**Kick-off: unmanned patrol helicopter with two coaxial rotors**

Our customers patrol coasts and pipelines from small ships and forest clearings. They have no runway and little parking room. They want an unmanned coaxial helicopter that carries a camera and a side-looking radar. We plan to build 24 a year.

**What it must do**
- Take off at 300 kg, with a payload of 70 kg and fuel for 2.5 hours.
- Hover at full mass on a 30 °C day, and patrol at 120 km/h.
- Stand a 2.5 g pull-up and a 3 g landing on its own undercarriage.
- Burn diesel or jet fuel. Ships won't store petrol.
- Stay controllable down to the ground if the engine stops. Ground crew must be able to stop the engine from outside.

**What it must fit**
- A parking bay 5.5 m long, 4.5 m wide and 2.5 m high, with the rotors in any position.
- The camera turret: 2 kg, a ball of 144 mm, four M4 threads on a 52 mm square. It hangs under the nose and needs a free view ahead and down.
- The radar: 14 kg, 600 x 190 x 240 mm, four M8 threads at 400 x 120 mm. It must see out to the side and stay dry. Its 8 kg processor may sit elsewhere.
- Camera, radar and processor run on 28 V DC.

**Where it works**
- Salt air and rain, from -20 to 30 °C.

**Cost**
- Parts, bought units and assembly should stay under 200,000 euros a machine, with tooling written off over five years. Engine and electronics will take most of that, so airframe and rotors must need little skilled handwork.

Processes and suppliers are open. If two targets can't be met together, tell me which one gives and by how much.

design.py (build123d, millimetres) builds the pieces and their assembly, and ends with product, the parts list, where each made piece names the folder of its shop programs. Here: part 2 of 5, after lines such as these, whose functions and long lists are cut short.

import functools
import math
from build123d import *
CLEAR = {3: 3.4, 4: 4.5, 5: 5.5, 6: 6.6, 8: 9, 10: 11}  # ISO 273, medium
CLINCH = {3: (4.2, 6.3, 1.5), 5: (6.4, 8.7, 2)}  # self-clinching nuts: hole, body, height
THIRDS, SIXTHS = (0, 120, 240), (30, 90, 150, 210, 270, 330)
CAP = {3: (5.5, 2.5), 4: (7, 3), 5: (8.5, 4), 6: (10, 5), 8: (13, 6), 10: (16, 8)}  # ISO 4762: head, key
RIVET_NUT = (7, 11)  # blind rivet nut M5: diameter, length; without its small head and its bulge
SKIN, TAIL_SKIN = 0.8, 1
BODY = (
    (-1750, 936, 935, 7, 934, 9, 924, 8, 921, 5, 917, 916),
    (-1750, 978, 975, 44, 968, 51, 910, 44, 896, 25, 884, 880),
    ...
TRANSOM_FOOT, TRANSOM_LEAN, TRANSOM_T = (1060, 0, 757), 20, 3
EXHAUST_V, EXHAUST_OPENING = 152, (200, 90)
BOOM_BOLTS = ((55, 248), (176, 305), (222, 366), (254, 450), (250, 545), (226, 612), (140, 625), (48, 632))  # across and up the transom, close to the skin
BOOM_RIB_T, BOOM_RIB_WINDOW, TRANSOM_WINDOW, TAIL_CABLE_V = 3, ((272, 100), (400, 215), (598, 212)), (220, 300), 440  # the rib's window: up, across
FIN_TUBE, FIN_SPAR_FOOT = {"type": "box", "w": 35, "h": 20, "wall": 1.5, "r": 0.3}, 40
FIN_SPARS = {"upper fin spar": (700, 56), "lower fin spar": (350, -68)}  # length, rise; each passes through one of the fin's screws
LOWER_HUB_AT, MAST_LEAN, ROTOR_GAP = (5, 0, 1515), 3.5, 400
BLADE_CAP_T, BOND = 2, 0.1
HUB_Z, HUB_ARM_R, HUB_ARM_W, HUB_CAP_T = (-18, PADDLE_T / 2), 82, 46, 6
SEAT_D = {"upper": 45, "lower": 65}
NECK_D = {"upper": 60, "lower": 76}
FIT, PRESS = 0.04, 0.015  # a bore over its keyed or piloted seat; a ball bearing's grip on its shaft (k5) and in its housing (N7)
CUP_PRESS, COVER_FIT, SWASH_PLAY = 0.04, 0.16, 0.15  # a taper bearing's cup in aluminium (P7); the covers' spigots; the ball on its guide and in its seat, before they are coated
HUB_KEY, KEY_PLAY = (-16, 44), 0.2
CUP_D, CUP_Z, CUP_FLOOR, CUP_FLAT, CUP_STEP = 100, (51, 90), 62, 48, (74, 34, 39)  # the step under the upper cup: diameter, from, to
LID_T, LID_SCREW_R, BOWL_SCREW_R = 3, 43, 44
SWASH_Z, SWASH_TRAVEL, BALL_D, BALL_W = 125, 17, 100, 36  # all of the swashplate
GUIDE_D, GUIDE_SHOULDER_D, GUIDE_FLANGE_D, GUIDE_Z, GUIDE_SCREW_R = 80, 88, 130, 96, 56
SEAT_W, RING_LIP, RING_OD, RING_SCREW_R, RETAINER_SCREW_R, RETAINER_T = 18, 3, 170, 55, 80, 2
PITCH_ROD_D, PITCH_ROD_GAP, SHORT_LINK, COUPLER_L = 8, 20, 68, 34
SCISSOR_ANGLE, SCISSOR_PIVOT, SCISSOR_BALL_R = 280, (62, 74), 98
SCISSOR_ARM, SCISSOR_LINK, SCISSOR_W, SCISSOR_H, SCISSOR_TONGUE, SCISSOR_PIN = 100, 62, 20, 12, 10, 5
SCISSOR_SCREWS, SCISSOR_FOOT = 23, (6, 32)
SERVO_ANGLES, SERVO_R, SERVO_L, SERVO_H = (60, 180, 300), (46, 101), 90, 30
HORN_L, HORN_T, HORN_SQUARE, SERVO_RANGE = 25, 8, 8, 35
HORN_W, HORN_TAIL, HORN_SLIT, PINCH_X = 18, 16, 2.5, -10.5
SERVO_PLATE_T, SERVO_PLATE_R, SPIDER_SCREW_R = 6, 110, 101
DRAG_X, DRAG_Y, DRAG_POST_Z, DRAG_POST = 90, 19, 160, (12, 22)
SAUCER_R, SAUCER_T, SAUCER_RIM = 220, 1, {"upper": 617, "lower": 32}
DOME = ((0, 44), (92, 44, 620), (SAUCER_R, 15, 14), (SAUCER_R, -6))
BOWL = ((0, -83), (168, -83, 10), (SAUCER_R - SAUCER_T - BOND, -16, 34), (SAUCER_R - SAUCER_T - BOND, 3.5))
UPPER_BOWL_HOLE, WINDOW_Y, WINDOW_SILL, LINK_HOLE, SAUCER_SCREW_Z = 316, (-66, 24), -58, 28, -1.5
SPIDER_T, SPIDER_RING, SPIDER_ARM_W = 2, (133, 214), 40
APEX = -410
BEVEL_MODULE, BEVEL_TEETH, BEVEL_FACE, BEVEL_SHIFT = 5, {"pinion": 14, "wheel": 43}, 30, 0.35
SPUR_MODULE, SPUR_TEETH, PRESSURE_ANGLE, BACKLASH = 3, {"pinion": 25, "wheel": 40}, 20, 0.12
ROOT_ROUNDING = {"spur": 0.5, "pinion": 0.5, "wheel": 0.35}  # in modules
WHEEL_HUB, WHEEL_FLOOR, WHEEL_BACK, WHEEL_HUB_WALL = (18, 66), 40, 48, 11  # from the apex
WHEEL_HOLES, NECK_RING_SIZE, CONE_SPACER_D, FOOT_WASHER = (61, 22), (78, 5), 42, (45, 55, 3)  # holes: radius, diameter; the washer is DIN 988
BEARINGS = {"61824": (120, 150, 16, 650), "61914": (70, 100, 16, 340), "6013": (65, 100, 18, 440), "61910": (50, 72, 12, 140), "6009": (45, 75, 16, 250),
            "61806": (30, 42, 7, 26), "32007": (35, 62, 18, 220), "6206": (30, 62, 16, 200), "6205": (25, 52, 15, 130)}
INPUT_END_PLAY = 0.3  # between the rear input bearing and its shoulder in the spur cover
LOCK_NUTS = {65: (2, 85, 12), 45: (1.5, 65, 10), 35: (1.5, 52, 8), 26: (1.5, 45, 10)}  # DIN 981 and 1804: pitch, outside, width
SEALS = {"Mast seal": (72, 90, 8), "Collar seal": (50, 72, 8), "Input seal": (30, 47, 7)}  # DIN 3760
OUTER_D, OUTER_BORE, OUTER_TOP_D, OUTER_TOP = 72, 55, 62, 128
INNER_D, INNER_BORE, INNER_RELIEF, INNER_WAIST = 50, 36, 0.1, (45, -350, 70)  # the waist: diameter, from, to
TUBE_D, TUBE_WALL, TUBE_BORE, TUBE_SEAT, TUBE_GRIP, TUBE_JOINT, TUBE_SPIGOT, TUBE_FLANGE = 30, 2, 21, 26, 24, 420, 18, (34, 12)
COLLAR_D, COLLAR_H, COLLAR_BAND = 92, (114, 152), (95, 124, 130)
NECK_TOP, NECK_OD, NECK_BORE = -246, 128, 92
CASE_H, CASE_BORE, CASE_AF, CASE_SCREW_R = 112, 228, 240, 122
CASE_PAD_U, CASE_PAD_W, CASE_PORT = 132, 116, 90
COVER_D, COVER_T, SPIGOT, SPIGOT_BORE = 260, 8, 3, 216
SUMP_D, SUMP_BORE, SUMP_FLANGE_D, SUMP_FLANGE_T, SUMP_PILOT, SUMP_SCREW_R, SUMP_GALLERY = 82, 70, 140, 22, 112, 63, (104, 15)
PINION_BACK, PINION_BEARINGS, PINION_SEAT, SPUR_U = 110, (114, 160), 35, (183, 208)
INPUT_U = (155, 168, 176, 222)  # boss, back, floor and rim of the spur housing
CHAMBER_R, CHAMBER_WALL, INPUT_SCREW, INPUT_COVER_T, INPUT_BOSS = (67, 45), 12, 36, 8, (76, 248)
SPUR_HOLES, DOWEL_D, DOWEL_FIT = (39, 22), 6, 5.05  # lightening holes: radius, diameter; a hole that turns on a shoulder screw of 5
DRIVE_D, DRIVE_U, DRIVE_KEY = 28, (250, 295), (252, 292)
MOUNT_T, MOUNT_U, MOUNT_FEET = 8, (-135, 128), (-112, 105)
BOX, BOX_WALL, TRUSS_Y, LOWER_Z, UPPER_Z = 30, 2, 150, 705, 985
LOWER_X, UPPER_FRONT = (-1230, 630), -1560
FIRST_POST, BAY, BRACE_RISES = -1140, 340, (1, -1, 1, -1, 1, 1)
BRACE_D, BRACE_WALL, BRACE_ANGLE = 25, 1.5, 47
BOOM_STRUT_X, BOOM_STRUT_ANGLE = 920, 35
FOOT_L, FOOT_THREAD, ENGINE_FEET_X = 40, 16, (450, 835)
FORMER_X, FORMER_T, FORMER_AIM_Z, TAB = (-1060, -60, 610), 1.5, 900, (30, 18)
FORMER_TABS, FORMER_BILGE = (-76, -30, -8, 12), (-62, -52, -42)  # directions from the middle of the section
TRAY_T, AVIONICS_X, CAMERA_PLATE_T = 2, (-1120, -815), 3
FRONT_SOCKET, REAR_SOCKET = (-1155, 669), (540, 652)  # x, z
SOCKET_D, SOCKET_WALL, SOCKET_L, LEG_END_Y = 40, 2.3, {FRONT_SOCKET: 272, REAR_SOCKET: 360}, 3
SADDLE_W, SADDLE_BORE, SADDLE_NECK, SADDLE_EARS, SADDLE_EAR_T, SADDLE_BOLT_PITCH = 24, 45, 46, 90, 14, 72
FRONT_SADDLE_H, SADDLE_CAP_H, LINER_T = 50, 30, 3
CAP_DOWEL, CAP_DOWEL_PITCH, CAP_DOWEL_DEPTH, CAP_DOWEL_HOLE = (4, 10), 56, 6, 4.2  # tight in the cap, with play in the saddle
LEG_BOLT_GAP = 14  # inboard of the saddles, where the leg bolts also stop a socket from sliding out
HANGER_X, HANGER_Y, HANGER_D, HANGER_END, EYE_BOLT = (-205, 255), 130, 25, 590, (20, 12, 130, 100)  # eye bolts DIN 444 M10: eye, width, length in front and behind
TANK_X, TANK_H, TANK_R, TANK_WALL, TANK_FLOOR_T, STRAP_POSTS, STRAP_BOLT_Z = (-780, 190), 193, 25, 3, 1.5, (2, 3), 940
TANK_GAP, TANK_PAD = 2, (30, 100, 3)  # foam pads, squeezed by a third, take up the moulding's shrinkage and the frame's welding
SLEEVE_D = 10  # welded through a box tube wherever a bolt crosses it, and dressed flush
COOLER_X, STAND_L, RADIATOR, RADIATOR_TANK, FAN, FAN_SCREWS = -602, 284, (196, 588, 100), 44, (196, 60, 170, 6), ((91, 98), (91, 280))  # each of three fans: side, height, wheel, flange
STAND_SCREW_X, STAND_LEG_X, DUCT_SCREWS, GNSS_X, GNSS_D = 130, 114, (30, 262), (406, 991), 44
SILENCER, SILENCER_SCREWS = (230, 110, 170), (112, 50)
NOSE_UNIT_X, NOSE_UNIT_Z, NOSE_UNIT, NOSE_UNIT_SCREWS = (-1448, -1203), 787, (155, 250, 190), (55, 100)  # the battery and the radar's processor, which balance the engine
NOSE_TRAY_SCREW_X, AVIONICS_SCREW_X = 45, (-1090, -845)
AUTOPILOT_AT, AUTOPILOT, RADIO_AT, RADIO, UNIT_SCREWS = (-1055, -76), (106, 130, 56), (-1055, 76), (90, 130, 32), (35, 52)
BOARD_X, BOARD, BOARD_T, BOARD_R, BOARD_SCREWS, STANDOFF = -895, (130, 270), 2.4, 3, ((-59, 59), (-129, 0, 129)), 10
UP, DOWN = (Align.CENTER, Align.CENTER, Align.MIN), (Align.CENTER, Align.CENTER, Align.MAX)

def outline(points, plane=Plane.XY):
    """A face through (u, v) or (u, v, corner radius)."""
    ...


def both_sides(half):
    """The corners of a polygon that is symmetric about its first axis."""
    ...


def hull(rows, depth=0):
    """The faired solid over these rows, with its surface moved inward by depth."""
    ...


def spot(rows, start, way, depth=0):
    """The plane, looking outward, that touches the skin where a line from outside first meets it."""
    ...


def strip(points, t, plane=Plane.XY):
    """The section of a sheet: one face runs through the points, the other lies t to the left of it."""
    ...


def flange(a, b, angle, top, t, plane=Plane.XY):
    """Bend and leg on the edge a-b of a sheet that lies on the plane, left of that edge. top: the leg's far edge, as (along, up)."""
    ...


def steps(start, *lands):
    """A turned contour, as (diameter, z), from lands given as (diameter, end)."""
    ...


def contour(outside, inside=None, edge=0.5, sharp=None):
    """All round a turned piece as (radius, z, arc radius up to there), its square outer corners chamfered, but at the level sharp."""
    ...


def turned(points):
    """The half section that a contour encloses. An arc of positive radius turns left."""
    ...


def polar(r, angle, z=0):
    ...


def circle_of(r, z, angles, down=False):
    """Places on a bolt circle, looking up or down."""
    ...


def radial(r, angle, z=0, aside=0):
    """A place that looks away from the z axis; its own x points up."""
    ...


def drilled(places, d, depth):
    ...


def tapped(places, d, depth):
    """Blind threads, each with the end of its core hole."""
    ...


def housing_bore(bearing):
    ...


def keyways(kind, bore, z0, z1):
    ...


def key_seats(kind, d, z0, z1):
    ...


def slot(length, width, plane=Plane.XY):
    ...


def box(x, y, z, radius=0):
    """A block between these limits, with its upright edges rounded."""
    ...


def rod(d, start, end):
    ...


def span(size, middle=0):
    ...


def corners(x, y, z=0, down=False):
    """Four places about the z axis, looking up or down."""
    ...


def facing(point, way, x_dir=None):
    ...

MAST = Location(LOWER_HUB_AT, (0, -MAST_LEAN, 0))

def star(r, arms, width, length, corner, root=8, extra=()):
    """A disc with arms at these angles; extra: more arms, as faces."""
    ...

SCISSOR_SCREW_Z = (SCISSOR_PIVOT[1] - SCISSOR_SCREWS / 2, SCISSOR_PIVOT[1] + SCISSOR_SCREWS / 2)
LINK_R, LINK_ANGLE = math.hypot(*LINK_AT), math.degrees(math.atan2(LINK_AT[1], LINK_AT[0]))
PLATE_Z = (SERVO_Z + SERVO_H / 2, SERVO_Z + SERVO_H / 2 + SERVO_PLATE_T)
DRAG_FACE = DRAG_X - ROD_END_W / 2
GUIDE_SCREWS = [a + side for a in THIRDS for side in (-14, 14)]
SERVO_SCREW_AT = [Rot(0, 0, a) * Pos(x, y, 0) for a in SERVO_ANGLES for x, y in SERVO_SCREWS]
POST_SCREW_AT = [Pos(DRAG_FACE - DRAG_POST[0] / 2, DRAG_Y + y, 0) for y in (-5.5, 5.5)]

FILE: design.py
def make_servo_plate():
    reach = (SERVO_PLATE_R - SERVO_R[1] / 2) / math.sin(math.radians(60))
    with BuildPart() as plate:
        extrude(outline([(*tuple(Vector(SERVO_R[1], side * reach).rotate(Axis.Z, a))[:2], 12) for a in SERVO_ANGLES for side in (-1, 1)]), SERVO_PLATE_T)
        Hole(GUIDE_SHOULDER_D / 2 + 0.15)
        with Locations(*circle_of(GUIDE_SCREW_R, 0, GUIDE_SCREWS)):
            Hole(CLEAR[6] / 2)
        with Locations(*SERVO_SCREW_AT, *POST_SCREW_AT, *circle_of(SPIDER_SCREW_R, 0, THIRDS)):
            Hole(CLEAR[5] / 2)
    return plate.part


def make_drag_post():
    """Holds the fixed ring against turning, through the drag link."""
    with BuildPart() as post:
        add(box((-DRAG_POST[0], 0), (-DRAG_POST[1] / 2, DRAG_POST[1] / 2), (-7, PLATE_Z[0] - DRAG_POST_Z)))
        drilled([radial(0, 0)], 5, DRAG_POST[0])
        tapped([Pos(-DRAG_FACE, -DRAG_Y, PLATE_Z[0] - DRAG_POST_Z) * at for at in POST_SCREW_AT], 5, 12)
    return post.part


def two_circles(r0, r1, apart):
    """The outline round a circle at the origin and another further along x."""
    a = math.degrees(math.acos((r0 - r1) / apart))
    p, q = polar(r0, a), polar(r1, a) + Vector(apart, 0)
    m, n = Vector(p.X, -p.Y), Vector(q.X, -q.Y)
    return Face(Wire([Edge.make_three_point_arc(p, (-r0, 0), m), Edge.make_line(m, n), Edge.make_three_point_arc(n, (apart + r1, 0), q), Edge.make_line(q, p)]))


PINCH_AT = facing((PINCH_X, HORN_W / 2, HORN_T / 2), (0, 1, 0))


def make_servo_horn():
    """A screw across its slit tail pinches it onto the servo's square."""
    with BuildPart() as horn:
        extrude(outline(both_sides([(-HORN_TAIL, HORN_W / 2, 1), (6, HORN_W / 2, 20), (HORN_L + 6, 5, 5)])), HORN_T)
        Box(HORN_SQUARE, HORN_SQUARE, 3 * HORN_T, mode=Mode.SUBTRACT)
        add(box((-HORN_TAIL, 0), span(HORN_SLIT), (0, HORN_T)), mode=Mode.SUBTRACT)
        drilled([Pos(HORN_L, 0, HORN_T)], 5, HORN_T)
        drilled([PINCH_AT], 4, HORN_W)
        drilled([PINCH_AT], CLEAR[4], HORN_W / 2)
    return horn.part


def make_scissor_lug():
    (foot, high), ear = SCISSOR_FOOT, SCISSOR_H / 2
    back = CUP_FLAT - SCISSOR_PIVOT[0]
    with BuildPart() as lug:
        extrude(outline(both_sides([(back, high / 2), (back + foot, high / 2), (back + foot, ear - 1, 2.2), (ear - 1, ear - 1, ear - 1)])), SCISSOR_TONGUE / 2, both=True)
        Hole(DOWEL_FIT / 2)
        drilled([radial(back + foot, 0, 0, z - SCISSOR_PIVOT[1]) for z in SCISSOR_SCREW_Z], CLEAR[4], foot)
    return lug.part


def make_scissor_arm():
    half, gap = SCISSOR_H / 2, SCISSOR_TONGUE / 2 + 0.05
    with BuildPart() as arm:
        extrude(slot(SCISSOR_ARM + SCISSOR_H, SCISSOR_H, Plane((SCISSOR_ARM / 2, 0, 0))), SCISSOR_W / 2, both=True)
        for mouth, root in ((-SCISSOR_H, 12), (SCISSOR_ARM + SCISSOR_H, SCISSOR_ARM - 40)):
            extrude(outline(both_sides([(mouth, gap), (root, gap, 4.5)]), Plane.XZ), half, both=True, mode=Mode.SUBTRACT)
        with Locations((0, 0), (SCISSOR_ARM, 0)):
            Hole(SCISSOR_PIN / 2)
    return arm.part


def make_scissor_link():
    half, end = SCISSOR_H / 2 - 1, SCISSOR_LINK - PITCH_ROD_GAP
    with BuildPart() as link:
        extrude(outline(both_sides([(-half, half, half), (end, half)])), SCISSOR_TONGUE / 2, both=True)
        Hole(DOWEL_FIT / 2)
        tapped([radial(end, 0)], 5, 15)
    return link.part


PITCH_ROD = contour(steps(PITCH_ROD_GAP, (PITCH_ROD_D, SWASH_Z - PITCH_ROD_GAP)))


def make_pitch_rod():
    """Both threads are right-handed: a blade's track is set by half turns of one rod end."""
    with BuildPart() as link:
        revolve(turned(PITCH_ROD), Axis.Z)
        tapped([Pos(0, 0, SWASH_Z - PITCH_ROD_GAP), Pos(0, 0, PITCH_ROD_GAP) * Rot(180, 0, 0)], 5, 17)
    return link.part


# ---- Saucers, about the middle of their rims
def dome_section():
    return strip(DOME[::-1], SAUCER_T, Plane.XZ)


def bowl_section(hole):
    return strip([(hole / 2, BOWL[0][1]), *BOWL[1:]], SAUCER_T, Plane.XZ)


SAUCER_SCREW_AT = [radial(SAUCER_R, a + 60, SAUCER_SCREW_Z) for a in THIRDS]
SPIDER_Z = ROTOR_GAP + PLATE_Z[1] - SAUCER_RIM["upper"]


def make_upper_dome():
    with BuildPart() as dome:
        revolve(dome_section(), Axis.Z)
    return dome.part


def make_lower_dome():
    with BuildPart() as dome:
        revolve(dome_section(), Axis.Z)
        Hole(OUTER_TOP_D / 2 + 1)
        drilled([at * Pos(0, 0, 1) for at in SAUCER_SCREW_AT], CLEAR[3], 4)
    return dome.part


def make_upper_bowl():
    with BuildPart() as bowl:
        revolve(bowl_section(UPPER_BOWL_HOLE), Axis.Z)
    return bowl.part


def make_lower_bowl():
    floor = BOWL[0][1] + SAUCER_T
    with BuildPart() as bowl:
        revolve(bowl_section(NECK_D["lower"] + 0.5), Axis.Z)
        for angle in THIRDS:
            add(box((SAUCER_R / 2, SAUCER_R + 10), WINDOW_Y, (WINDOW_SILL, 20)).rotate(Axis.Z, angle), mode=Mode.SUBTRACT)
        drilled(circle_of(LINK_R, floor, [a - LINK_ANGLE for a in THIRDS]), LINK_HOLE, SAUCER_T)
        drilled(circle_of(BOWL_SCREW_R, floor, THIRDS), CLEAR[4], SAUCER_T)
        drilled(SAUCER_SCREW_AT, CLINCH[3][0], 4)
    return bowl.part


def make_saucer_spider():
    """Carries the top saucer on three arms; its holes clear the heads of the servo screws"""
    dome = Solid.revolve(dome_section(), 360, Axis.Z)
    reach = min(abs(point.X) for point, _ in dome.find_intersection_points(Axis((0, 0, SPIDER_Z + SPIDER_T), (1, 0, 0))))
    with BuildPart() as spider:
        extrude(star(SPIDER_RING[1] / 2, THIRDS, SPIDER_ARM_W, SAUCER_R, 0, 6), SPIDER_T)
        Cylinder(reach - BOND, SPIDER_T, align=UP, mode=Mode.INTERSECT)
        Hole(SPIDER_RING[0] / 2)
        with PolarLocations(SPIDER_SCREW_R, 3):
            Hole(CLINCH[5][0] / 2)
        with Locations(*SERVO_SCREW_AT, *POST_SCREW_AT):
            Hole(CAP[5][0] / 2 + 0.25)
    return spider.part


# ---- Gearbox
def involute(teeth, module, r, thickness):
    """Half the angle that a tooth takes at radius r, if it is this thick on the pitch circle."""
    pitch_r, pressure = teeth * module / 2, math.radians(PRESSURE_ANGLE)
    angle = math.acos(min(pitch_r * math.cos(pressure) / r, 1))
    return thickness / 2 / pitch_r + math.tan(pressure) - pressure - math.tan(angle) + angle


def tooth_gap(teeth, module, rounding, shift=0):
    """The gap between two teeth, centred on +x and open past their tips."""
    pitch_r, corner = teeth * module / 2, rounding * module
    root, tip = pitch_r - (1.25 - shift) * module, pitch_r + (1.15 + shift) * module
    thickness = module * (math.pi / 2 + 2 * shift * math.tan(math.radians(PRESSURE_ANGLE))) - BACKLASH
    side = lambda r: polar(r, math.degrees(math.pi / teeth - involute(teeth, module, r, thickness)))
    flank = Edge.make_spline([side(root + corner * 0.8 + (tip - root - corner * 0.8) * k / 6) for k in range(7)])
    way = flank.tangent_at(0)
    radius = (flank.position_at(0).X - root) / (1 - way.Y)
    foot = Vector(root, flank.position_at(0).Y - radius * way.X)
    clear = flank.position_at(1) + Vector(module / 2, 0)
    half = [Edge.make_tangent_arc(flank.position_at(0), -way, foot), flank, Edge.make_line(flank.position_at(1), clear)]
    ends = [Edge.make_line(p, (p.X, -p.Y)) for p in (foot, clear)]
    return Face(Wire([*half, *(e.mirror(Plane.XZ) for e in half), *ends]))


CONE_LENGTH = BEVEL_MODULE / 2 * math.hypot(*BEVEL_TEETH.values())
TOE = 1 - BEVEL_FACE / CONE_LENGTH
CONE_ANGLE = {gear: math.asin(BEVEL_MODULE * teeth / 2 / CONE_LENGTH) for gear, teeth in BEVEL_TEETH.items()}
SHIFT = {"pinion": BEVEL_SHIFT, "wheel": -BEVEL_SHIFT}
SPUR_CENTRES = SPUR_MODULE * sum(SPUR_TEETH.values()) / 2
RATIO = BEVEL_TEETH["wheel"] / BEVEL_TEETH["pinion"] * SPUR_TEETH["wheel"] / SPUR_TEETH["pinion"]


def back_cone(gear, height, scale=1):
    """(diameter, z from the apex) at this height over the pitch cone, at the heel or scaled toward the toe."""
    cone = CONE_ANGLE[gear]
    return (2 * scale * (CONE_LENGTH * math.sin(cone) + height * math.cos(cone)), scale * (CONE_LENGTH * math.cos(cone) - height * math.sin(cone)))


def bevel_plane(gear):
    """The plane that touches the back cone at +x."""
    cone = CONE_ANGLE[gear]
    return Plane((0, 0, CONE_LENGTH / math.cos(cone)), x_dir=(math.cos(cone), 0, -math.sin(cone)), z_dir=(math.sin(cone), 0, math.cos(cone)))


def bevel_gap(gear):
    return bevel_plane(gear) * tooth_gap(BEVEL_TEETH[gear] / math.cos(CONE_ANGLE[gear]), BEVEL_MODULE, ROOT_ROUNDING[gear], SHIFT[gear])


def cut_bevel_teeth(gear):
    gap = Solid.make_loft([bevel_gap(gear).outer_wire().scale(f, about=(0, 0, 0)) for f in (TOE - 0.04, 1.03)], ruled=True)
    with PolarLocations(0, BEVEL_TEETH[gear]):
        add(gap, mode=Mode.SUBTRACT)


def cut_spur_teeth(gear, z0, z1):
    with PolarLocations(0, SPUR_TEETH[gear], 180 / SPUR_TEETH[gear]):
        add(Solid.extrude(Pos(0, 0, z0) * tooth_gap(SPUR_TEETH[gear], SPUR_MODULE, ROOT_ROUNDING["spur"]), (0, 0, z1 - z0)), mode=Mode.SUBTRACT)


def on_back_cone(gear, z, scale=1):
    """The point of the heel's or toe's end face at this z."""
    cone = CONE_ANGLE[gear]
    return back_cone(gear, (CONE_LENGTH * math.cos(cone) - z / scale) / math.sin(cone), scale)


def bevel_tips(gear):
    return [back_cone(gear, (1 + SHIFT[gear]) * BEVEL_MODULE, scale) for scale in (TOE, 1)]


WHEEL_RIM_D, WHEEL_FACE = bevel_tips("wheel")[0]
WHEELS = {rotor: contour([*steps(WHEEL_HUB[0], (seat + 2 * WHEEL_HUB_WALL, WHEEL_FACE)), *bevel_tips("wheel"), on_back_cone("wheel", WHEEL_BACK), *steps(WHEEL_BACK, (seat + 2 * WHEEL_HUB_WALL, WHEEL_HUB[1] - 6), (seat + 10, WHEEL_HUB[1]))],
                         steps(WHEEL_HUB[0], (seat + FIT, WHEEL_HUB[1]))) for rotor, seat in SEAT_D.items()}
WHEEL_KEY = (WHEEL_HUB[0] + 2, WHEEL_HUB[1] - 1)  # three keys share a rotor's 340 N m: 80 MPa on the inner shaft's seats


def make_bevel_wheel(rotor):
    with BuildPart() as wheel:
        revolve(turned(WHEELS[rotor]), Axis.Z)
        revolve(turned(contour(steps(0, (WHEEL_RIM_D + FIT, WHEEL_FLOOR)), steps(0, (SEAT_D[rotor] + 2 * WHEEL_HUB_WALL, WHEEL_FLOOR)), 0)), Axis.Z, mode=Mode.SUBTRACT)
        cut_bevel_teeth("wheel")
        drilled(circle_of(WHEEL_HOLES[0], WHEEL_BACK, SIXTHS), WHEEL_HOLES[1], WHEEL_BACK - WHEEL_FLOOR)
        keyways("mast", SEAT_D[rotor], *WHEEL_HUB)
    return wheel.part


def make_outer_shaft_wheel():
    return make_bevel_wheel("lower")


def make_inner_shaft_wheel():
    return make_bevel_wheel("upper")


PINION_END = SPUR_U[1] + LOCK_NUTS[PINION_SEAT][2] + 2
SPUR_HUB_U = PINION_BEARINGS[1] + BEARINGS["32007"][2]
PINION_KEY = (SPUR_HUB_U + 2, SPUR_U[1] - 3)
PINION = contour([*bevel_tips("pinion"), on_back_cone("pinion", PINION_BACK), *steps(PINION_BACK, (PINION_SEAT + 7, PINION_BEARINGS[0]), (PINION_SEAT + PRESS, PINION_END))])
SPUR_WHEEL = contour(steps(SPUR_HUB_U, (PINION_SEAT + 14, SPUR_U[0]), (SPUR_MODULE * (SPUR_TEETH["wheel"] + 2), SPUR_U[1])), steps(SPUR_HUB_U, (PINION_SEAT + FIT, SPUR_U[1])))
CONE_SPACER = contour(steps(PINION_BEARINGS[0] + BEARINGS["32007"][2], (CONE_SPACER_D, PINION_BEARINGS[1])), steps(PINION_BEARINGS[0] + BEARINGS["32007"][2], (PINION_SEAT + 0.1, PINION_BEARINGS[1])))
INPUT_FRONT_U = INPUT_U[2] - BEARINGS["6205"][2]
INPUT_TEETH_U = (SPUR_U[0] - 1, SPUR_U[1] + 1)
INPUT_SHAFT = contour(steps(INPUT_FRONT_U, (BEARINGS["6205"][0] + PRESS, INPUT_U[2]), (32, INPUT_TEETH_U[0]), (SPUR_MODULE * (SPUR_TEETH["pinion"] + 2), INPUT_TEETH_U[1]),
                            (38, INPUT_U[3]), (BEARINGS["6206"][0] + PRESS, DRIVE_U[0]), (DRIVE_D + PRESS, DRIVE_U[1])))


def make_bevel_pinion():
    with BuildPart() as pinion:
        revolve(turned(PINION), Axis.Z)
        cut_bevel_teeth("pinion")
        key_seats("pinion", PINION_SEAT, *PINION_KEY)
    return pinion.part


def make_cone_spacer():
    """Its length sets the taper bearings' preload, so that the nut can clamp the spur wheel hard."""
    with BuildPart() as spacer:
        revolve(turned(CONE_SPACER), Axis.Z)
    return spacer.part


def make_spur_wheel():
    with BuildPart() as wheel:
        revolve(turned(SPUR_WHEEL), Axis.Z)
        cut_spur_teeth("wheel", *SPUR_U)
        keyways("pinion", PINION_SEAT, SPUR_HUB_U, SPUR_U[1])
        drilled(circle_of(SPUR_HOLES[0], SPUR_U[1], SIXTHS), SPUR_HOLES[1], SPUR_U[1] - SPUR_U[0])
    return wheel.part


def make_input_shaft():
    with BuildPart() as shaft:
        revolve(turned(INPUT_SHAFT), Axis.Z)
        cut_spur_teeth("pinion", *INPUT_TEETH_U)
        key_seats("drive", DRIVE_D, *DRIVE_KEY)
    return shaft.part


CASE_TOP, CASE_BOTTOM = APEX + CASE_H / 2, APEX - CASE_H / 2
OUTER_BEARING_H = APEX + WHEEL_HUB[1]
INNER_BEARING_H = APEX - WHEEL_HUB[1] - BEARINGS["6009"][2]
INNER_NUT_H = INNER_BEARING_H - FOOT_WASHER[2]
INNER_ENDS = (INNER_NUT_H - LOCK_NUTS[45][2] - 2, ROTOR_GAP + CUP_FLOOR + LOCK_NUTS[45][2] + 2)
OUTER_FOOT = APEX + WHEEL_HUB[0] - LOCK_NUTS[65][2] - 2
HUB_NUT_TOP = -HUB_Z[0] + LOCK_NUTS[65][2] + 2
SUMP_TOP, SUMP_FLOOR = INNER_BEARING_H + SPIGOT, INNER_ENDS[0] - 4
TUBE_ENDS = (SUMP_FLOOR - TUBE_GRIP - LOCK_NUTS[TUBE_SEAT][2] - 2, ROTOR_GAP + GUIDE_Z + TUBE_GRIP + LOCK_NUTS[TUBE_SEAT][2] + 2)
TUBE_FOOT_JOINT, TUBE_SPIGOT_D = SUMP_FLOOR + TUBE_FLANGE[1], TUBE_D - 2 * TUBE_WALL - 0.2
COLLAR_BEARING_H = COLLAR_H[1] - SEALS["Collar seal"][2] - BEARINGS["61910"][2]
NECK_BEARING_H, INNER_SEAT_TOP = NECK_TOP - NECK_RING_SIZE[1] - BEARINGS["61914"][2], COLLAR_H[1] + 2
OUTER_SHAFT = contour(steps(OUTER_FOOT, (SEAT_D["lower"] + PRESS, OUTER_BEARING_H + BEARINGS["6013"][2]), (BEARINGS["61914"][0] + PRESS, NECK_TOP), (OUTER_D, -CUP_FLOOR), (SEAT_D["lower"], HUB_NUT_TOP), (OUTER_TOP_D, OUTER_TOP)),
                      steps(OUTER_FOOT, (OUTER_BORE, OUTER_TOP)), sharp=NECK_TOP)
NECK_RING = contour(steps(NECK_TOP - NECK_RING_SIZE[1], (NECK_RING_SIZE[0], NECK_TOP)), steps(NECK_TOP - NECK_RING_SIZE[1], (BEARINGS["61914"][0] + 0.1, NECK_TOP)), sharp=NECK_TOP)
INNER_SHAFT = contour(steps(INNER_ENDS[0], (SEAT_D["upper"] + PRESS, APEX - WHEEL_HUB[0]), (INNER_D + PRESS, INNER_SEAT_TOP), (INNER_D - INNER_RELIEF, ROTOR_GAP + HUB_Z[0]), (SEAT_D["upper"], INNER_ENDS[1])),
                      steps(INNER_ENDS[0], (INNER_BORE, INNER_ENDS[1])))
WAIST_RAMP = 15
WAIST = [(INNER_D + 2, INNER_WAIST[1] - WAIST_RAMP), *steps(INNER_WAIST[1], INNER_WAIST[::2]), (INNER_D + 2, INNER_WAIST[2] + WAIST_RAMP)]
TUBE_FOOT = contour(steps(TUBE_ENDS[0], (TUBE_SEAT, SUMP_FLOOR), (TUBE_FLANGE[0], TUBE_FOOT_JOINT), (TUBE_SPIGOT_D, TUBE_FOOT_JOINT + TUBE_SPIGOT)), steps(TUBE_ENDS[0], (TUBE_BORE, TUBE_FOOT_JOINT + TUBE_SPIGOT)), sharp=SUMP_FLOOR)
TUBE_HEAD = contour(steps(TUBE_JOINT - TUBE_SPIGOT, (TUBE_SPIGOT_D, TUBE_JOINT), (TUBE_D + PRESS, ROTOR_GAP + GUIDE_Z), (TUBE_SEAT, TUBE_ENDS[1])), steps(TUBE_JOINT - TUBE_SPIGOT, (TUBE_BORE, TUBE_ENDS[1])))
TUBE_KEYS = [span(TUBE_GRIP - 6, middle) for middle in (SUMP_FLOOR - TUBE_GRIP / 2, ROTOR_GAP + GUIDE_Z + TUBE_GRIP / 2)]
OUTER_KEYS = ((APEX + WHEEL_KEY[0], APEX + WHEEL_KEY[1]), (-HUB_KEY[1], -HUB_KEY[0]))
INNER_KEYS = ((APEX - WHEEL_KEY[1], APEX - WHEEL_KEY[0]), (ROTOR_GAP + HUB_KEY[0], ROTOR_GAP + HUB_KEY[1]))


def make_outer_shaft():
    with BuildPart() as shaft:
        revolve(turned(OUTER_SHAFT), Axis.Z)
        for ends in OUTER_KEYS:
            key_seats("mast", SEAT_D["lower"], *ends)
    return shaft.part


def make_neck_ring():
    """Widens the outer shaft's shoulder for the neck bearing, which carries the rotor at rest and in a landing."""
    with BuildPart() as ring:
        revolve(turned(NECK_RING), Axis.Z)
    return ring.part


def make_inner_shaft():
    """Above the collar's seat it is relieved, so that the bearing slides down to there."""
    with BuildPart() as shaft:
        revolve(turned(INNER_SHAFT), Axis.Z)
        revolve(outline([(d / 2, z) for d, z in WAIST], Plane.XZ), Axis.Z, mode=Mode.SUBTRACT)
        for ends in INNER_KEYS:
            key_seats("mast", SEAT_D["upper"], *ends)
    return shaft.part

def make_mast_tube():
    """Stands still inside the inner shaft; carries the upper servos and their cables. Its foot and head are welded in with their keys in line."""
    with BuildPart() as tube:
        add(rod(TUBE_D, (0, 0, TUBE_FOOT_JOINT), (0, 0, TUBE_JOINT)))
        Hole(TUBE_D / 2 - TUBE_WALL)
    return tube.part


def make_mast_tube_foot():
    with BuildPart() as foot:
        revolve(turned(TUBE_FOOT), Axis.Z)
        key_seats("tube", TUBE_SEAT, *TUBE_KEYS[0])
    return foot.part


def make_mast_tube_head():
    with BuildPart() as head:
        revolve(turned(TUBE_HEAD), Axis.Z)
        key_seats("tube", TUBE_SEAT, *TUBE_KEYS[1])
    return head.part


COLLAR = contour(steps(COLLAR_H[0], (COLLAR_D, COLLAR_BAND[1]), (COLLAR_BAND[0], COLLAR_BAND[2]), (COLLAR_D, COLLAR_H[1])),
                 steps(COLLAR_H[0], (OUTER_TOP_D + FIT, OUTER_TOP), (OUTER_BORE + 3, COLLAR_BEARING_H), (housing_bore("61910"), COLLAR_H[1])))
COLLAR_SCREW_AT = [radial(COLLAR_D / 2, a + 60, COLLAR_H[0] + 5) for a in THIRDS]


def make_mast_collar():
    """Holds the bearing and the seal between the two shafts."""
    with BuildPart() as collar:
        revolve(turned(COLLAR), Axis.Z)
        drilled(COLLAR_SCREW_AT, 5, (COLLAR_D - OUTER_TOP_D) / 2 + 1)
    return collar.part


CASE_SCREWS = [22.5 + 45 * k for k in range(8)]
CASE_RING = contour(steps(CASE_BOTTOM, (2 * math.ceil(math.hypot(CASE_PAD_U, CASE_PAD_W / 2)), CASE_TOP)), steps(CASE_BOTTOM, (CASE_BORE, CASE_TOP)))
TOP_COVER = contour([*steps(CASE_TOP - SPIGOT, (CASE_BORE - COVER_FIT, CASE_TOP), (COVER_D, CASE_TOP + COVER_T)), (NECK_OD + 24, CASE_TOP + COVER_T), *steps(CASE_TOP + COVER_T + 16, (NECK_OD, NECK_TOP))],
                    steps(CASE_TOP - SPIGOT, (SPIGOT_BORE, CASE_TOP), (housing_bore("6013"), OUTER_BEARING_H + BEARINGS["6013"][2]), (NECK_BORE, NECK_BEARING_H), (housing_bore("61914"), NECK_TOP)))
BOTTOM_COVER = contour(steps(INNER_BEARING_H, (SUMP_PILOT - COVER_FIT, SUMP_TOP), (SUMP_FLANGE_D, CASE_BOTTOM - COVER_T), (COVER_D, CASE_BOTTOM), (CASE_BORE - COVER_FIT, CASE_BOTTOM + SPIGOT)),
                       steps(INNER_BEARING_H, (housing_bore("6009"), APEX - WHEEL_HUB[1]), (SUMP_BORE - 2, CASE_BOTTOM), (SPIGOT_BORE, CASE_BOTTOM + SPIGOT)))
SUMP = contour(steps(SUMP_FLOOR - TUBE_GRIP, (SUMP_D, SUMP_TOP - SUMP_FLANGE_T), (SUMP_FLANGE_D, SUMP_TOP)),
               steps(SUMP_FLOOR - TUBE_GRIP, (TUBE_SEAT + FIT, SUMP_FLOOR), (SUMP_BORE, INNER_BEARING_H - SUMP_GALLERY[1]), (SUMP_GALLERY[0], INNER_BEARING_H - RETAINER_T), (SUMP_PILOT, SUMP_TOP)))
PINION_AXIS = Plane((0, 0, APEX), x_dir=(0, 0, -1), z_dir=(1, 0, 0)).location  # x points down to the input shaft
INPUT_AXIS = PINION_AXIS * Pos(SPUR_CENTRES, 0, 0)
INPUT_SCREW_AT = [Pos(x, y, 0) for x in (-INPUT_SCREW, INPUT_SCREW) for y in (-INPUT_SCREW, INPUT_SCREW)]
SIGHT_AT = radial(CASE_AF / 2, 315, CASE_BOTTOM + 24)
PICKUP_AT = [radial(CASE_AF / 2, 135, APEX + side * 36) for side in (1, -1)]
FILL_AT, BEVEL_JET_AT = Pos(polar(96, 0, CASE_TOP + COVER_T)), radial(CASE_AF / 2, 45, APEX)
DRAIN_AT, OIL_OUT_AT = Pos(polar(30, 180, SUMP_FLOOR - TUBE_GRIP)) * Rot(180, 0, 0), radial(SUMP_FLANGE_D / 2, 180, INNER_BEARING_H - (SUMP_GALLERY[1] + RETAINER_T) / 2)
SPUR_DRAIN_AT, SCAVENGE_AT = (Pos(SPUR_CENTRES, 0) * radial(CHAMBER_R[1] + CHAMBER_WALL, angle, INPUT_U[2] + 12) for angle in (0, -45))
WALL_ANGLE = math.degrees(math.acos((CHAMBER_R[0] - CHAMBER_R[1]) / SPUR_CENTRES))  # of the spur housing's flat side; its jet aims square through it at the mesh
SPUR_JET_AT = radial(CHAMBER_R[0] + CHAMBER_WALL, WALL_ANGLE, sum(SPUR_U) / 2, -polar(SPUR_MODULE * SPUR_TEETH["wheel"] / 2, WALL_ANGLE).Y)


def make_gearbox_case():
    corner = CASE_AF / 2 / math.cos(math.radians(22.5))
    with BuildPart() as case:
        revolve(turned(CASE_RING), Axis.Z)
        side = [(CASE_PAD_U, CASE_PAD_W / 2, 3), (CASE_AF / math.sqrt(2) - CASE_PAD_W / 2, CASE_PAD_W / 2, 11), *((*tuple(polar(corner, a))[:2], 12) for a in CASE_SCREWS[1:4])]
        extrude(outline(both_sides(side), Plane.XY.offset(CASE_BOTTOM)), CASE_H, mode=Mode.INTERSECT)
        drilled([PINION_AXIS * Pos(0, 0, CASE_PAD_U)], CASE_PORT, 40)
        chamfer(case.faces().sort_by(Axis.X)[-1].inner_wires()[0].edges(), 0.5)
        tapped([PINION_AXIS * at * Pos(0, 0, CASE_PAD_U) for at in INPUT_SCREW_AT], 6, 14)
        tapped(circle_of(CASE_SCREW_R, CASE_TOP, CASE_SCREWS) + circle_of(CASE_SCREW_R, CASE_BOTTOM, CASE_SCREWS, True), 6, 16)
        drilled([SIGHT_AT, BEVEL_JET_AT, *PICKUP_AT], 12, 9)
    return case.part


def make_top_cover():
    with BuildPart() as cover:
        revolve(turned(TOP_COVER), Axis.Z)
        drilled(circle_of(CASE_SCREW_R, CASE_TOP + COVER_T, CASE_SCREWS), CLEAR[6], COVER_T)
        tapped(circle_of(GUIDE_SCREW_R, NECK_TOP, GUIDE_SCREWS), 6, 14)
        drilled([FILL_AT], 12, COVER_T)
    return cover.part


def make_bottom_cover():
    with BuildPart() as cover:
        revolve(turned(BOTTOM_COVER), Axis.Z)
        drilled(circle_of(CASE_SCREW_R, CASE_BOTTOM, CASE_SCREWS), CLEAR[6], COVER_T)
        tapped(circle_of(SUMP_SCREW_R, SUMP_TOP, SIXTHS, True), 6, 13)
    return cover.part


def make_sump():
    with BuildPart() as sump:
        revolve(turned(SUMP), Axis.Z)
        keyways("tube", TUBE_SEAT, SUMP_FLOOR - TUBE_GRIP, SUMP_FLOOR)
        drilled(circle_of(SUMP_SCREW_R, SUMP_TOP, SIXTHS), CLEAR[6], SUMP_FLANGE_T)
        drilled([DRAIN_AT], 8, TUBE_GRIP)
        drilled([OIL_OUT_AT], 12, (SUMP_FLANGE_D - SUMP_GALLERY[0]) / 2 + 1)
    return sump.part


def make_foot_bearing_ring():
    """The sump clamps it under the bearing's outer ring."""
    with BuildPart() as ring:
        Cylinder(SUMP_PILOT / 2 - 0.3, RETAINER_T, align=DOWN)
        Hole(SUMP_BORE / 2 - 1)
    return ring.part


RIM_R = [r + CHAMBER_WALL / 2 for r in CHAMBER_R]
RIM_SCREW_AT = [Pos(polar(RIM_R[0], a)) for a in (90, 150, 210, 270)] + [Pos(polar(RIM_R[1], a) + Vector(SPUR_CENTRES, 0)) for a in (-70, 0, 70)]
RIM_DOWEL_AT = [Pos(polar(RIM_R[0], 120)), Pos(polar(RIM_R[1], -35) + Vector(SPUR_CENTRES, 0))]


def chamber(grow, u):
    return Pos(0, 0, u) * two_circles(CHAMBER_R[0] + grow, CHAMBER_R[1] + grow, SPUR_CENTRES)


def make_spur_housing():
    boss, back, floor, rim = INPUT_U
    (_, cup, width, _), seat = BEARINGS["32007"], housing_bore("32007")
    with BuildPart() as housing:
        extrude(chamber(CHAMBER_WALL, back), rim - back, dir=(0, 0, 1))
        extrude(Pos(0, 0, boss) * two_circles(CASE_PAD_W / 2, 33, SPUR_CENTRES), back - boss, dir=(0, 0, 1))
        add(rod(CASE_PAD_W, (0, 0, CASE_PAD_U), (0, 0, boss)))
        add(rod(CASE_PORT - FIT, (0, 0, PINION_BEARINGS[0]), (0, 0, CASE_PAD_U)))
        extrude(chamber(0, floor), rim - floor, dir=(0, 0, 1), mode=Mode.SUBTRACT)
        drilled([Pos(0, 0, floor)], cup - 8, floor)
        drilled([Pos(0, 0, floor)], seat, floor - PINION_BEARINGS[1])
        drilled([Pos(0, 0, PINION_BEARINGS[0] + width)], seat, width)
        drilled([Pos(SPUR_CENTRES, 0, floor)], housing_bore("6205"), floor - INPUT_FRONT_U)
        drilled([Pos(SPUR_CENTRES, 0, floor)], BEARINGS["6205"][1] - 8, floor - INPUT_FRONT_U + 2)
        drilled([at * Pos(0, 0, floor) for at in INPUT_SCREW_AT], CLEAR[6], floor - CASE_PAD_U)
        tapped([at * Pos(0, 0, rim) for at in RIM_SCREW_AT], 5, 14)
        drilled([at * Pos(0, 0, rim) for at in RIM_DOWEL_AT], DOWEL_D, 14)
        drilled([SPUR_DRAIN_AT], 8, CHAMBER_WALL + 1)
        drilled([SPUR_JET_AT, SCAVENGE_AT], 12, CHAMBER_WALL + 1)
    return housing.part


def make_spur_cover():
    rim, (boss, end), seal = INPUT_U[3], INPUT_BOSS, SEALS["Input seal"][1]
    seat_depth = BEARINGS["6206"][2] + INPUT_END_PLAY
    with BuildPart() as cover:
        extrude(chamber(CHAMBER_WALL, rim), INPUT_COVER_T, dir=(0, 0, 1))
        add(rod(boss, (SPUR_CENTRES, 0, rim), (SPUR_CENTRES, 0, end)))
        drilled([Pos(SPUR_CENTRES, 0, end)], seal, end - rim)
        drilled([Pos(SPUR_CENTRES, 0, rim + seat_depth)], housing_bore("6206"), seat_depth)
        drilled([at * Pos(0, 0, rim + INPUT_COVER_T) for at in RIM_SCREW_AT], CLEAR[5], INPUT_COVER_T)
        drilled([at * Pos(0, 0, rim + INPUT_COVER_T) for at in RIM_DOWEL_AT], DOWEL_D + 0.05, INPUT_COVER_T)
    return cover.part


MOUNT_H = CASE_BOTTOM - COVER_T - MOUNT_T
FOOT_AT = [Pos(u, y, 0) for u in MOUNT_FEET for y in (-TRUSS_Y, TRUSS_Y)]


def make_gearbox_mount():
    side, (front, rear) = TRUSS_Y + BOX / 2, MOUNT_U
    with BuildPart() as mount:
        extrude(outline(both_sides([(front, side, 14), (front + 50, side, 14), (front + 80, COVER_D / 2 + 2, 30), (rear - 80, COVER_D / 2 + 2, 30), (rear - 50, side, 14), (rear, side, 14)])), MOUNT_T)
        Hole(CASE_SCREW_R - 18)
        with Locations(*circle_of(CASE_SCREW_R, 0, CASE_SCREWS)):
            Hole(CLEAR[6] / 2)
        with Locations(*FOOT_AT):
            Hole(CLEAR[10] / 2)
    return mount.part


# ---- Frame
TRANSOM = Plane(TRANSOM_FOOT, x_dir=(0, 1, 0), z_dir=(math.cos(math.radians(TRANSOM_LEAN)), 0, -math.sin(math.radians(TRANSOM_LEAN))))
INNER_Y, OUTER_Y, FLOOR_Z, DECK_Z = TRUSS_Y - BOX / 2, TRUSS_Y + BOX / 2, LOWER_Z + BOX / 2, UPPER_Z + BOX / 2
POST_L, POST_X = UPPER_Z - LOWER_Z - BOX, [FIRST_POST + BAY * k for k in range(len(BRACE_RISES))]
SADDLE_Y = {FRONT_SOCKET: INNER_Y - SADDLE_W / 2, REAR_SOCKET: TRUSS_Y}  # on the longeron's inner face; under the longeron
LEG_BOLT_Y = {socket: y - SADDLE_W / 2 - LEG_BOLT_GAP for socket, y in SADDLE_Y.items()}
BOOM_STRUT_WAY = Vector(1, 0, 0).rotate(Axis.Y, -BOOM_STRUT_ANGLE)
BOX_TUBE, BRACE_TUBE = {"type": "box", "w": BOX, "h": BOX, "wall": BOX_WALL, "r": 0.3}, {"type": "tube", "d": BRACE_D, "wall": BRACE_WALL}
SOCKET_TUBE = {"type": "tube", "d": SOCKET_D, "wall": SOCKET_WALL}


def to_transom(start, way):
    return (TRANSOM.origin - Vector(start)).dot(TRANSOM.z_dir) / Vector(way).dot(TRANSOM.z_dir)


def foot_top(u):
    return (MAST * Pos(u, 0, MOUNT_H)).position


def foot_length(u):
    return (foot_top(u).Z - DECK_Z) / math.cos(math.radians(MAST_LEAN))


# Sawn pieces, each along its x axis: section, length, and the bevels of its two cuts
SAWN = {
    "lower longeron": (BOX_TUBE, LOWER_X[1] - LOWER_X[0], 0, 0),
    "upper longeron": (BOX_TUBE, to_transom((UPPER_FRONT, 0, UPPER_Z), (1, 0, 0)), 0, TRANSOM_LEAN),
    "post": (BOX_TUBE, POST_L, 0, 0),
    "cross tube": (BOX_TUBE, 2 * INNER_Y, 0, 0),
    "brace": (BRACE_TUBE, POST_L / math.cos(math.radians(BRACE_ANGLE)), -BRACE_ANGLE, -BRACE_ANGLE),
    "boom strut": (BRACE_TUBE, to_transom((BOOM_STRUT_X, 0, DECK_Z), BOOM_STRUT_WAY), BOOM_STRUT_ANGLE - 90, BOOM_STRUT_ANGLE + TRANSOM_LEAN),
    "short foot": ({"type": "rect", "w": BOX, "h": FOOT_L}, foot_length(MOUNT_FEET[0]), 0, MAST_LEAN),
    "tall foot": ({"type": "rect", "w": BOX, "h": FOOT_L}, foot_length(MOUNT_FEET[1]), 0, MAST_LEAN),
    "hanger post": ({"type": "round", "d": HANGER_D}, FLOOR_Z - BOX - HANGER_END, 0, 0),
    "front skid socket": (SOCKET_TUBE, SOCKET_L[FRONT_SOCKET], 0, 0),
    "skid socket": (SOCKET_TUBE, SOCKET_L[REAR_SOCKET], 0, 0),
    "saddle liner": ({"type": "tube", "d": SOCKET_D + 2 * LINER_T, "wall": LINER_T}, SADDLE_W, 0, 0),
    "crush sleeve": ({"type": "tube", "d": SLEEVE_D, "wall": 2}, BOX, 0, 0),
    "fin spacer": ({"type": "tube", "d": SLEEVE_D, "wall": 2}, FIN_TUBE["w"], 0, 0),
    **{name: (FIN_TUBE, length, 0, 0) for name, (length, _) in FIN_SPARS.items()},
}
SAWN_START = facing((0, 0, 0), (-1, 0, 0))


def sawn(name):
    stock, length, start, end = SAWN[name]
    with BuildPart(mode=Mode.PRIVATE) as bar:
        with BuildSketch(Plane.YZ.offset(-BOX)):
            for wall, mode in ((0, Mode.ADD), (stock.get("wall"), Mode.SUBTRACT))[: 1 + ("wall" in stock)]:
                Circle(stock["d"] / 2 - wall, mode=mode) if "d" in stock else Rectangle(stock["w"] - 2 * wall, stock["h"] - 2 * wall, mode=mode)
        extrude(amount=length + 2 * BOX)
        for x, bevel, keep in ((0, start, Keep.TOP), (length, end, Keep.BOTTOM)):
            split(bisect_by=Plane((x, 0, 0), z_dir=Vector(1, 0, 0).rotate(Axis.Y, bevel)), keep=keep)
    return bar.part


def make_sawn(name, holes=(), d=0):
    with BuildPart() as bar:
        add(sawn(name))
        if holes:
            drilled(holes, d, SOCKET_D)
    return bar.part


def make_lower_longeron():
    return make_sawn("lower longeron")


TRAY_SCREW_X = [*(x for middle in NOSE_UNIT_X for x in span(2 * NOSE_TRAY_SCREW_X, middle)), *AVIONICS_SCREW_X, *span(2 * STAND_SCREW_X, COOLER_X)]


def make_upper_longeron():
    with BuildPart() as longeron:
        add(sawn("upper longeron"))
        drilled([Pos(x - UPPER_FRONT, 0, BOX / 2) for x in TRAY_SCREW_X], RIVET_NUT[0], BOX_WALL)
    return longeron.part


def make_post():
    return make_sawn("post", [facing((STRAP_BOLT_Z - FLOOR_Z, BOX / 2, 0), (0, 1, 0))], SLEEVE_D)


def make_crush_sleeve():
    return make_sawn("crush sleeve")


def make_cross_tube():
    return make_sawn("cross tube")


def make_brace():
    return make_sawn("brace")


def make_boom_strut():
    return make_sawn("boom strut")


def make_socket(name, socket):
    return make_sawn(name, [Pos(SOCKET_L[socket] / 2 + side * LEG_BOLT_Y[socket], 0, SOCKET_D / 2) for side in (-1, 1)], CLEAR[6])


def make_front_skid_socket():
    return make_socket("front skid socket", FRONT_SOCKET)


def make_skid_socket():
    return make_socket("skid socket", REAR_SOCKET)


def make_saddle_liner():
    """Drawn as cut; the clamp squeezes it."""
    return make_sawn("saddle liner")


def make_fin_spacer():
    return make_sawn("fin spacer")


def make_fin_spar(name):
    return make_sawn(name, [facing((FIN_SPAR_FOOT, FIN_TUBE["w"] / 2, 0), (0, 1, 0))], SLEEVE_D + 2 * BOND)


def make_upper_fin_spar():
    return make_fin_spar("upper fin spar")


def make_lower_fin_spar():
    return make_fin_spar("lower fin spar")


def make_tapped_bar(name, depth):
    with BuildPart() as bar:
        add(sawn(name))
        tapped([SAWN_START], 10, depth)
    return bar.part


def make_short_foot():
    return make_tapped_bar("short foot", FOOT_THREAD)


def make_tall_foot():
    return make_tapped_bar("tall foot", FOOT_THREAD)


def make_hanger_post():
    return make_tapped_bar("hanger post", 32)


SADDLE_BOLT_AT = [facing((SADDLE_EAR_T, y, 0), (1, 0, 0)) for y in span(SADDLE_BOLT_PITCH)]
CAP_DOWEL_AT = [facing((0, y, 0), (-1, 0, 0)) for y in span(CAP_DOWEL_PITCH)]


def make_clamp_half(height, corner=0, bolt_hole=6, dowel_hole=CAP_DOWEL_HOLE):
    """Saddle or cap of a socket's clamp: x points away from the joint between them, z along the socket."""
    ears, neck = SADDLE_EARS / 2, SADDLE_NECK / 2
    with BuildPart() as half:
        extrude(outline(both_sides([(0, ears), (SADDLE_EAR_T, ears), (SADDLE_EAR_T, neck, 6), (height, neck, corner)])), SADDLE_W / 2, both=True)
        Hole(SADDLE_BORE / 2)
        drilled(SADDLE_BOLT_AT, bolt_hole, SADDLE_EAR_T)
        drilled(CAP_DOWEL_AT, dowel_hole, CAP_DOWEL_DEPTH)
    return half.part


def make_front_socket_saddle():
    return make_clamp_half(FRONT_SADDLE_H)


def make_socket_saddle():
    return make_clamp_half(FLOOR_Z - BOX - REAR_SOCKET[1])


def make_saddle_cap():
    return make_clamp_half(SADDLE_CAP_H, 10, CLEAR[6], CAP_DOWEL[0])


def tab(x, angle):
    """Edge and bend angle of a former's tab that lies on the inside of the starboard shell."""
    middle = Vector(x + 2 * FORMER_T + TAB[1] / 2, 0, FORMER_AIM_Z)
    way = Vector(0, 1, 0).rotate(Axis.X, angle)
    touch = spot(BODY, middle + way * 900, -way, SKIN)
    along = Vector(1, 0, 0).cross(touch.z_dir).normalized()
    ends = [spot(BODY, touch.origin + touch.z_dir * 50 + along * side * TAB[0] / 2, -touch.z_dir, SKIN).origin for side in (-1, 1)]
    lean = Vector(0, touch.z_dir.Y, touch.z_dir.Z)
    back = (2 * FORMER_T + BOND - touch.z_dir.X * TAB[1] / 2) / lean.length**2
    return [((p - lean * back).Y, (p - lean * back).Z) for p in ends], math.degrees(math.acos(-touch.z_dir.X))


def make_former(x):
    plane, tabs = Plane.YZ.offset(x), {angle: tab(x, angle) for angle in FORMER_TABS}
    bilge = {a: [tuple(spot(BODY, Vector(x, 0, FORMER_AIM_Z) + way * 900, -way, SKIN).offset(-4).origin)[1:]] for a in FORMER_BILGE for way in [Vector(0, 1, 0).rotate(Axis.X, a)]}
    rim = [p for angle in sorted({**tabs, **bilge}) for p in (tabs[angle][0] if angle in tabs else bilge[angle])]
    half = [*rim, (rim[-1][0] - 12, DECK_Z), (OUTER_Y, DECK_Z), (OUTER_Y, FLOOR_Z - BOX)]
    with BuildPart() as former:
        extrude(outline([*half, *((-y, z) for y, z in half[::-1])], plane), FORMER_T)
        for z in (FORMER_AIM_Z - 70, FORMER_AIM_Z + 40):
            web = spot(BODY, (x, 900, z - 20), (0, -1, 0)).origin.Y - OUTER_Y
            drilled([plane.location * Pos(side * (OUTER_Y + web / 2 - 4), z, FORMER_T) for side in (-1, 1)], min(10 * round(web / 10 - 5.5), 90), FORMER_T)
        for (a, b), angle in tabs.values():
            for edge in ((a, b), ((-b[0], b[1]), (-a[0], a[1]))):
                add(flange(*edge, angle, [(0, TAB[1]), (math.dist(a, b), TAB[1])], FORMER_T, plane))
    return former.part


def make_front_former():
    return make_former(FORMER_X[0])


def make_middle_former():
    return make_former(FORMER_X[1])


def make_rear_former():
    return make_former(FORMER_X[2])


def hull_section(rows, depth, offset):
    """Where a hull meets the transom's plane, moved aft by offset; in the transom's own frame."""
    plane = TRANSOM.offset(offset)
    cut = hull(rows, depth).split(plane, keep=Keep.BOTTOM).faces().filter_by(plane).sort_by(SortBy.AREA)[-1]
    return plane.to_local_coords(cut)


BOOM_BOLT_AT = [Pos(side * u, v, 0) for u, v in BOOM_BOLTS for side in (-1, 1)]
SILENCER_SCREW_AT = [Pos(0, EXHAUST_V, 0) * at for at in corners(*SILENCER_SCREWS)]


def make_transom():
    with BuildPart() as transom:
        extrude(hull_section(BODY, 0, 0), TRANSOM_T, dir=(0, 0, 1))
        extrude(Pos(0, EXHAUST_V, 0) * outline(both_sides([(x, EXHAUST_OPENING[1] / 2, 30) for x in span(EXHAUST_OPENING[0])])), TRANSOM_T, mode=Mode.SUBTRACT)
        windows([(0, TAIL_CABLE_V)], *TRANSOM_WINDOW)
        with Locations(*SILENCER_SCREW_AT):
            Hole(CLEAR[6] / 2)
        with Locations(*BOOM_BOLT_AT):
            Hole(CLEAR[5] / 2)
    return transom.part


def channel(width, high, t, length, plane):
    """A sheet with both ends bent up, its floor's underside through the plane's origin."""
    return extrude(strip([(-width / 2, high), (-width / 2, 0, 2 * t), (width / 2, 0, 2 * t), (width / 2, high)], t, plane), length / 2, both=True)


def windows(places, length, width, plane=Plane.XY, depth=10):
    for u, v in places:
        extrude(plane * Pos(u, v, 0) * outline(both_sides([(x, width / 2, 20) for x in span(length)])), depth, both=True, mode=Mode.SUBTRACT)


TANK_L, TANK_Z = TANK_X[1] - TANK_X[0], FLOOR_Z + TANK_FLOOR_T
STRAP_Z = TANK_Z + TANK_H + TANK_GAP


def make_tank_floor():
    with BuildPart() as floor:
        channel(TANK_L + 2 * TANK_FLOOR_T + 2 * TANK_GAP, 50, TANK_FLOOR_T, 2 * OUTER_Y - 2 * BOX, Plane.XZ)
        windows([(x, y) for x in (-380, -240, -80, 200, 380) for y in (-62, 62)], 110, 84)
    return floor.part


def make_tank_strap():
    with BuildPart() as strap:
        channel(2 * INNER_Y, STRAP_BOLT_Z - STRAP_Z + 12, TRAY_T, BOX, Plane.YZ)
        drilled([facing((0, INNER_Y, STRAP_BOLT_Z - STRAP_Z), (0, 1, 0))], CLEAR[5], 2 * INNER_Y)
    return strap.part


def make_nose_tray():
    high, wall, length = DECK_Z - NOSE_UNIT_Z + TRAY_T, INNER_Y - TRAY_T, NOSE_UNIT[0]
    side = [(-OUTER_Y, high), (-wall, high, TRAY_T), (-wall, 0, 2 * TRAY_T)]
    with BuildPart() as tray:
        extrude(strip([*side, *((-p[0], *p[1:]) for p in side[::-1])], TRAY_T, Plane.YZ), length / 2, both=True)
        windows([(0, high / 2)], length - 50, high - 60, Plane.XZ, OUTER_Y)
        windows([(0, 0)], length - 60, 2 * NOSE_UNIT_SCREWS[1] - 40)
        drilled(corners(*NOSE_UNIT_SCREWS, TRAY_T), CLEAR[6], TRAY_T)
        drilled(corners(NOSE_TRAY_SCREW_X, TRUSS_Y, high + TRAY_T), CLEAR[5], TRAY_T)
    return tray.part


UNIT_SCREW_AT = [Pos(*at) * screw for at in (AUTOPILOT_AT, RADIO_AT) for screw in corners(*UNIT_SCREWS)]
BOARD_SCREW_AT = [Pos(x, y, 0) for x in BOARD_SCREWS[0] for y in BOARD_SCREWS[1]]


def make_avionics_tray():
    with BuildPart() as tray:
        add(box(AVIONICS_X, span(2 * OUTER_Y), (0, TRAY_T), 8))
        drilled([Pos(x, side * TRUSS_Y, TRAY_T) for x in AVIONICS_SCREW_X for side in (-1, 1)], CLEAR[5], TRAY_T)
        windows([(BOARD_X, side * 55) for side in (-1, 1)], 70, 80)
        with Locations(*UNIT_SCREW_AT):
            Hole(CLEAR[4] / 2)
        with Locations(*(Pos(BOARD_X, 0) * at for at in BOARD_SCREW_AT)):
            Hole(CLINCH[3][0] / 2)
    return tray.part
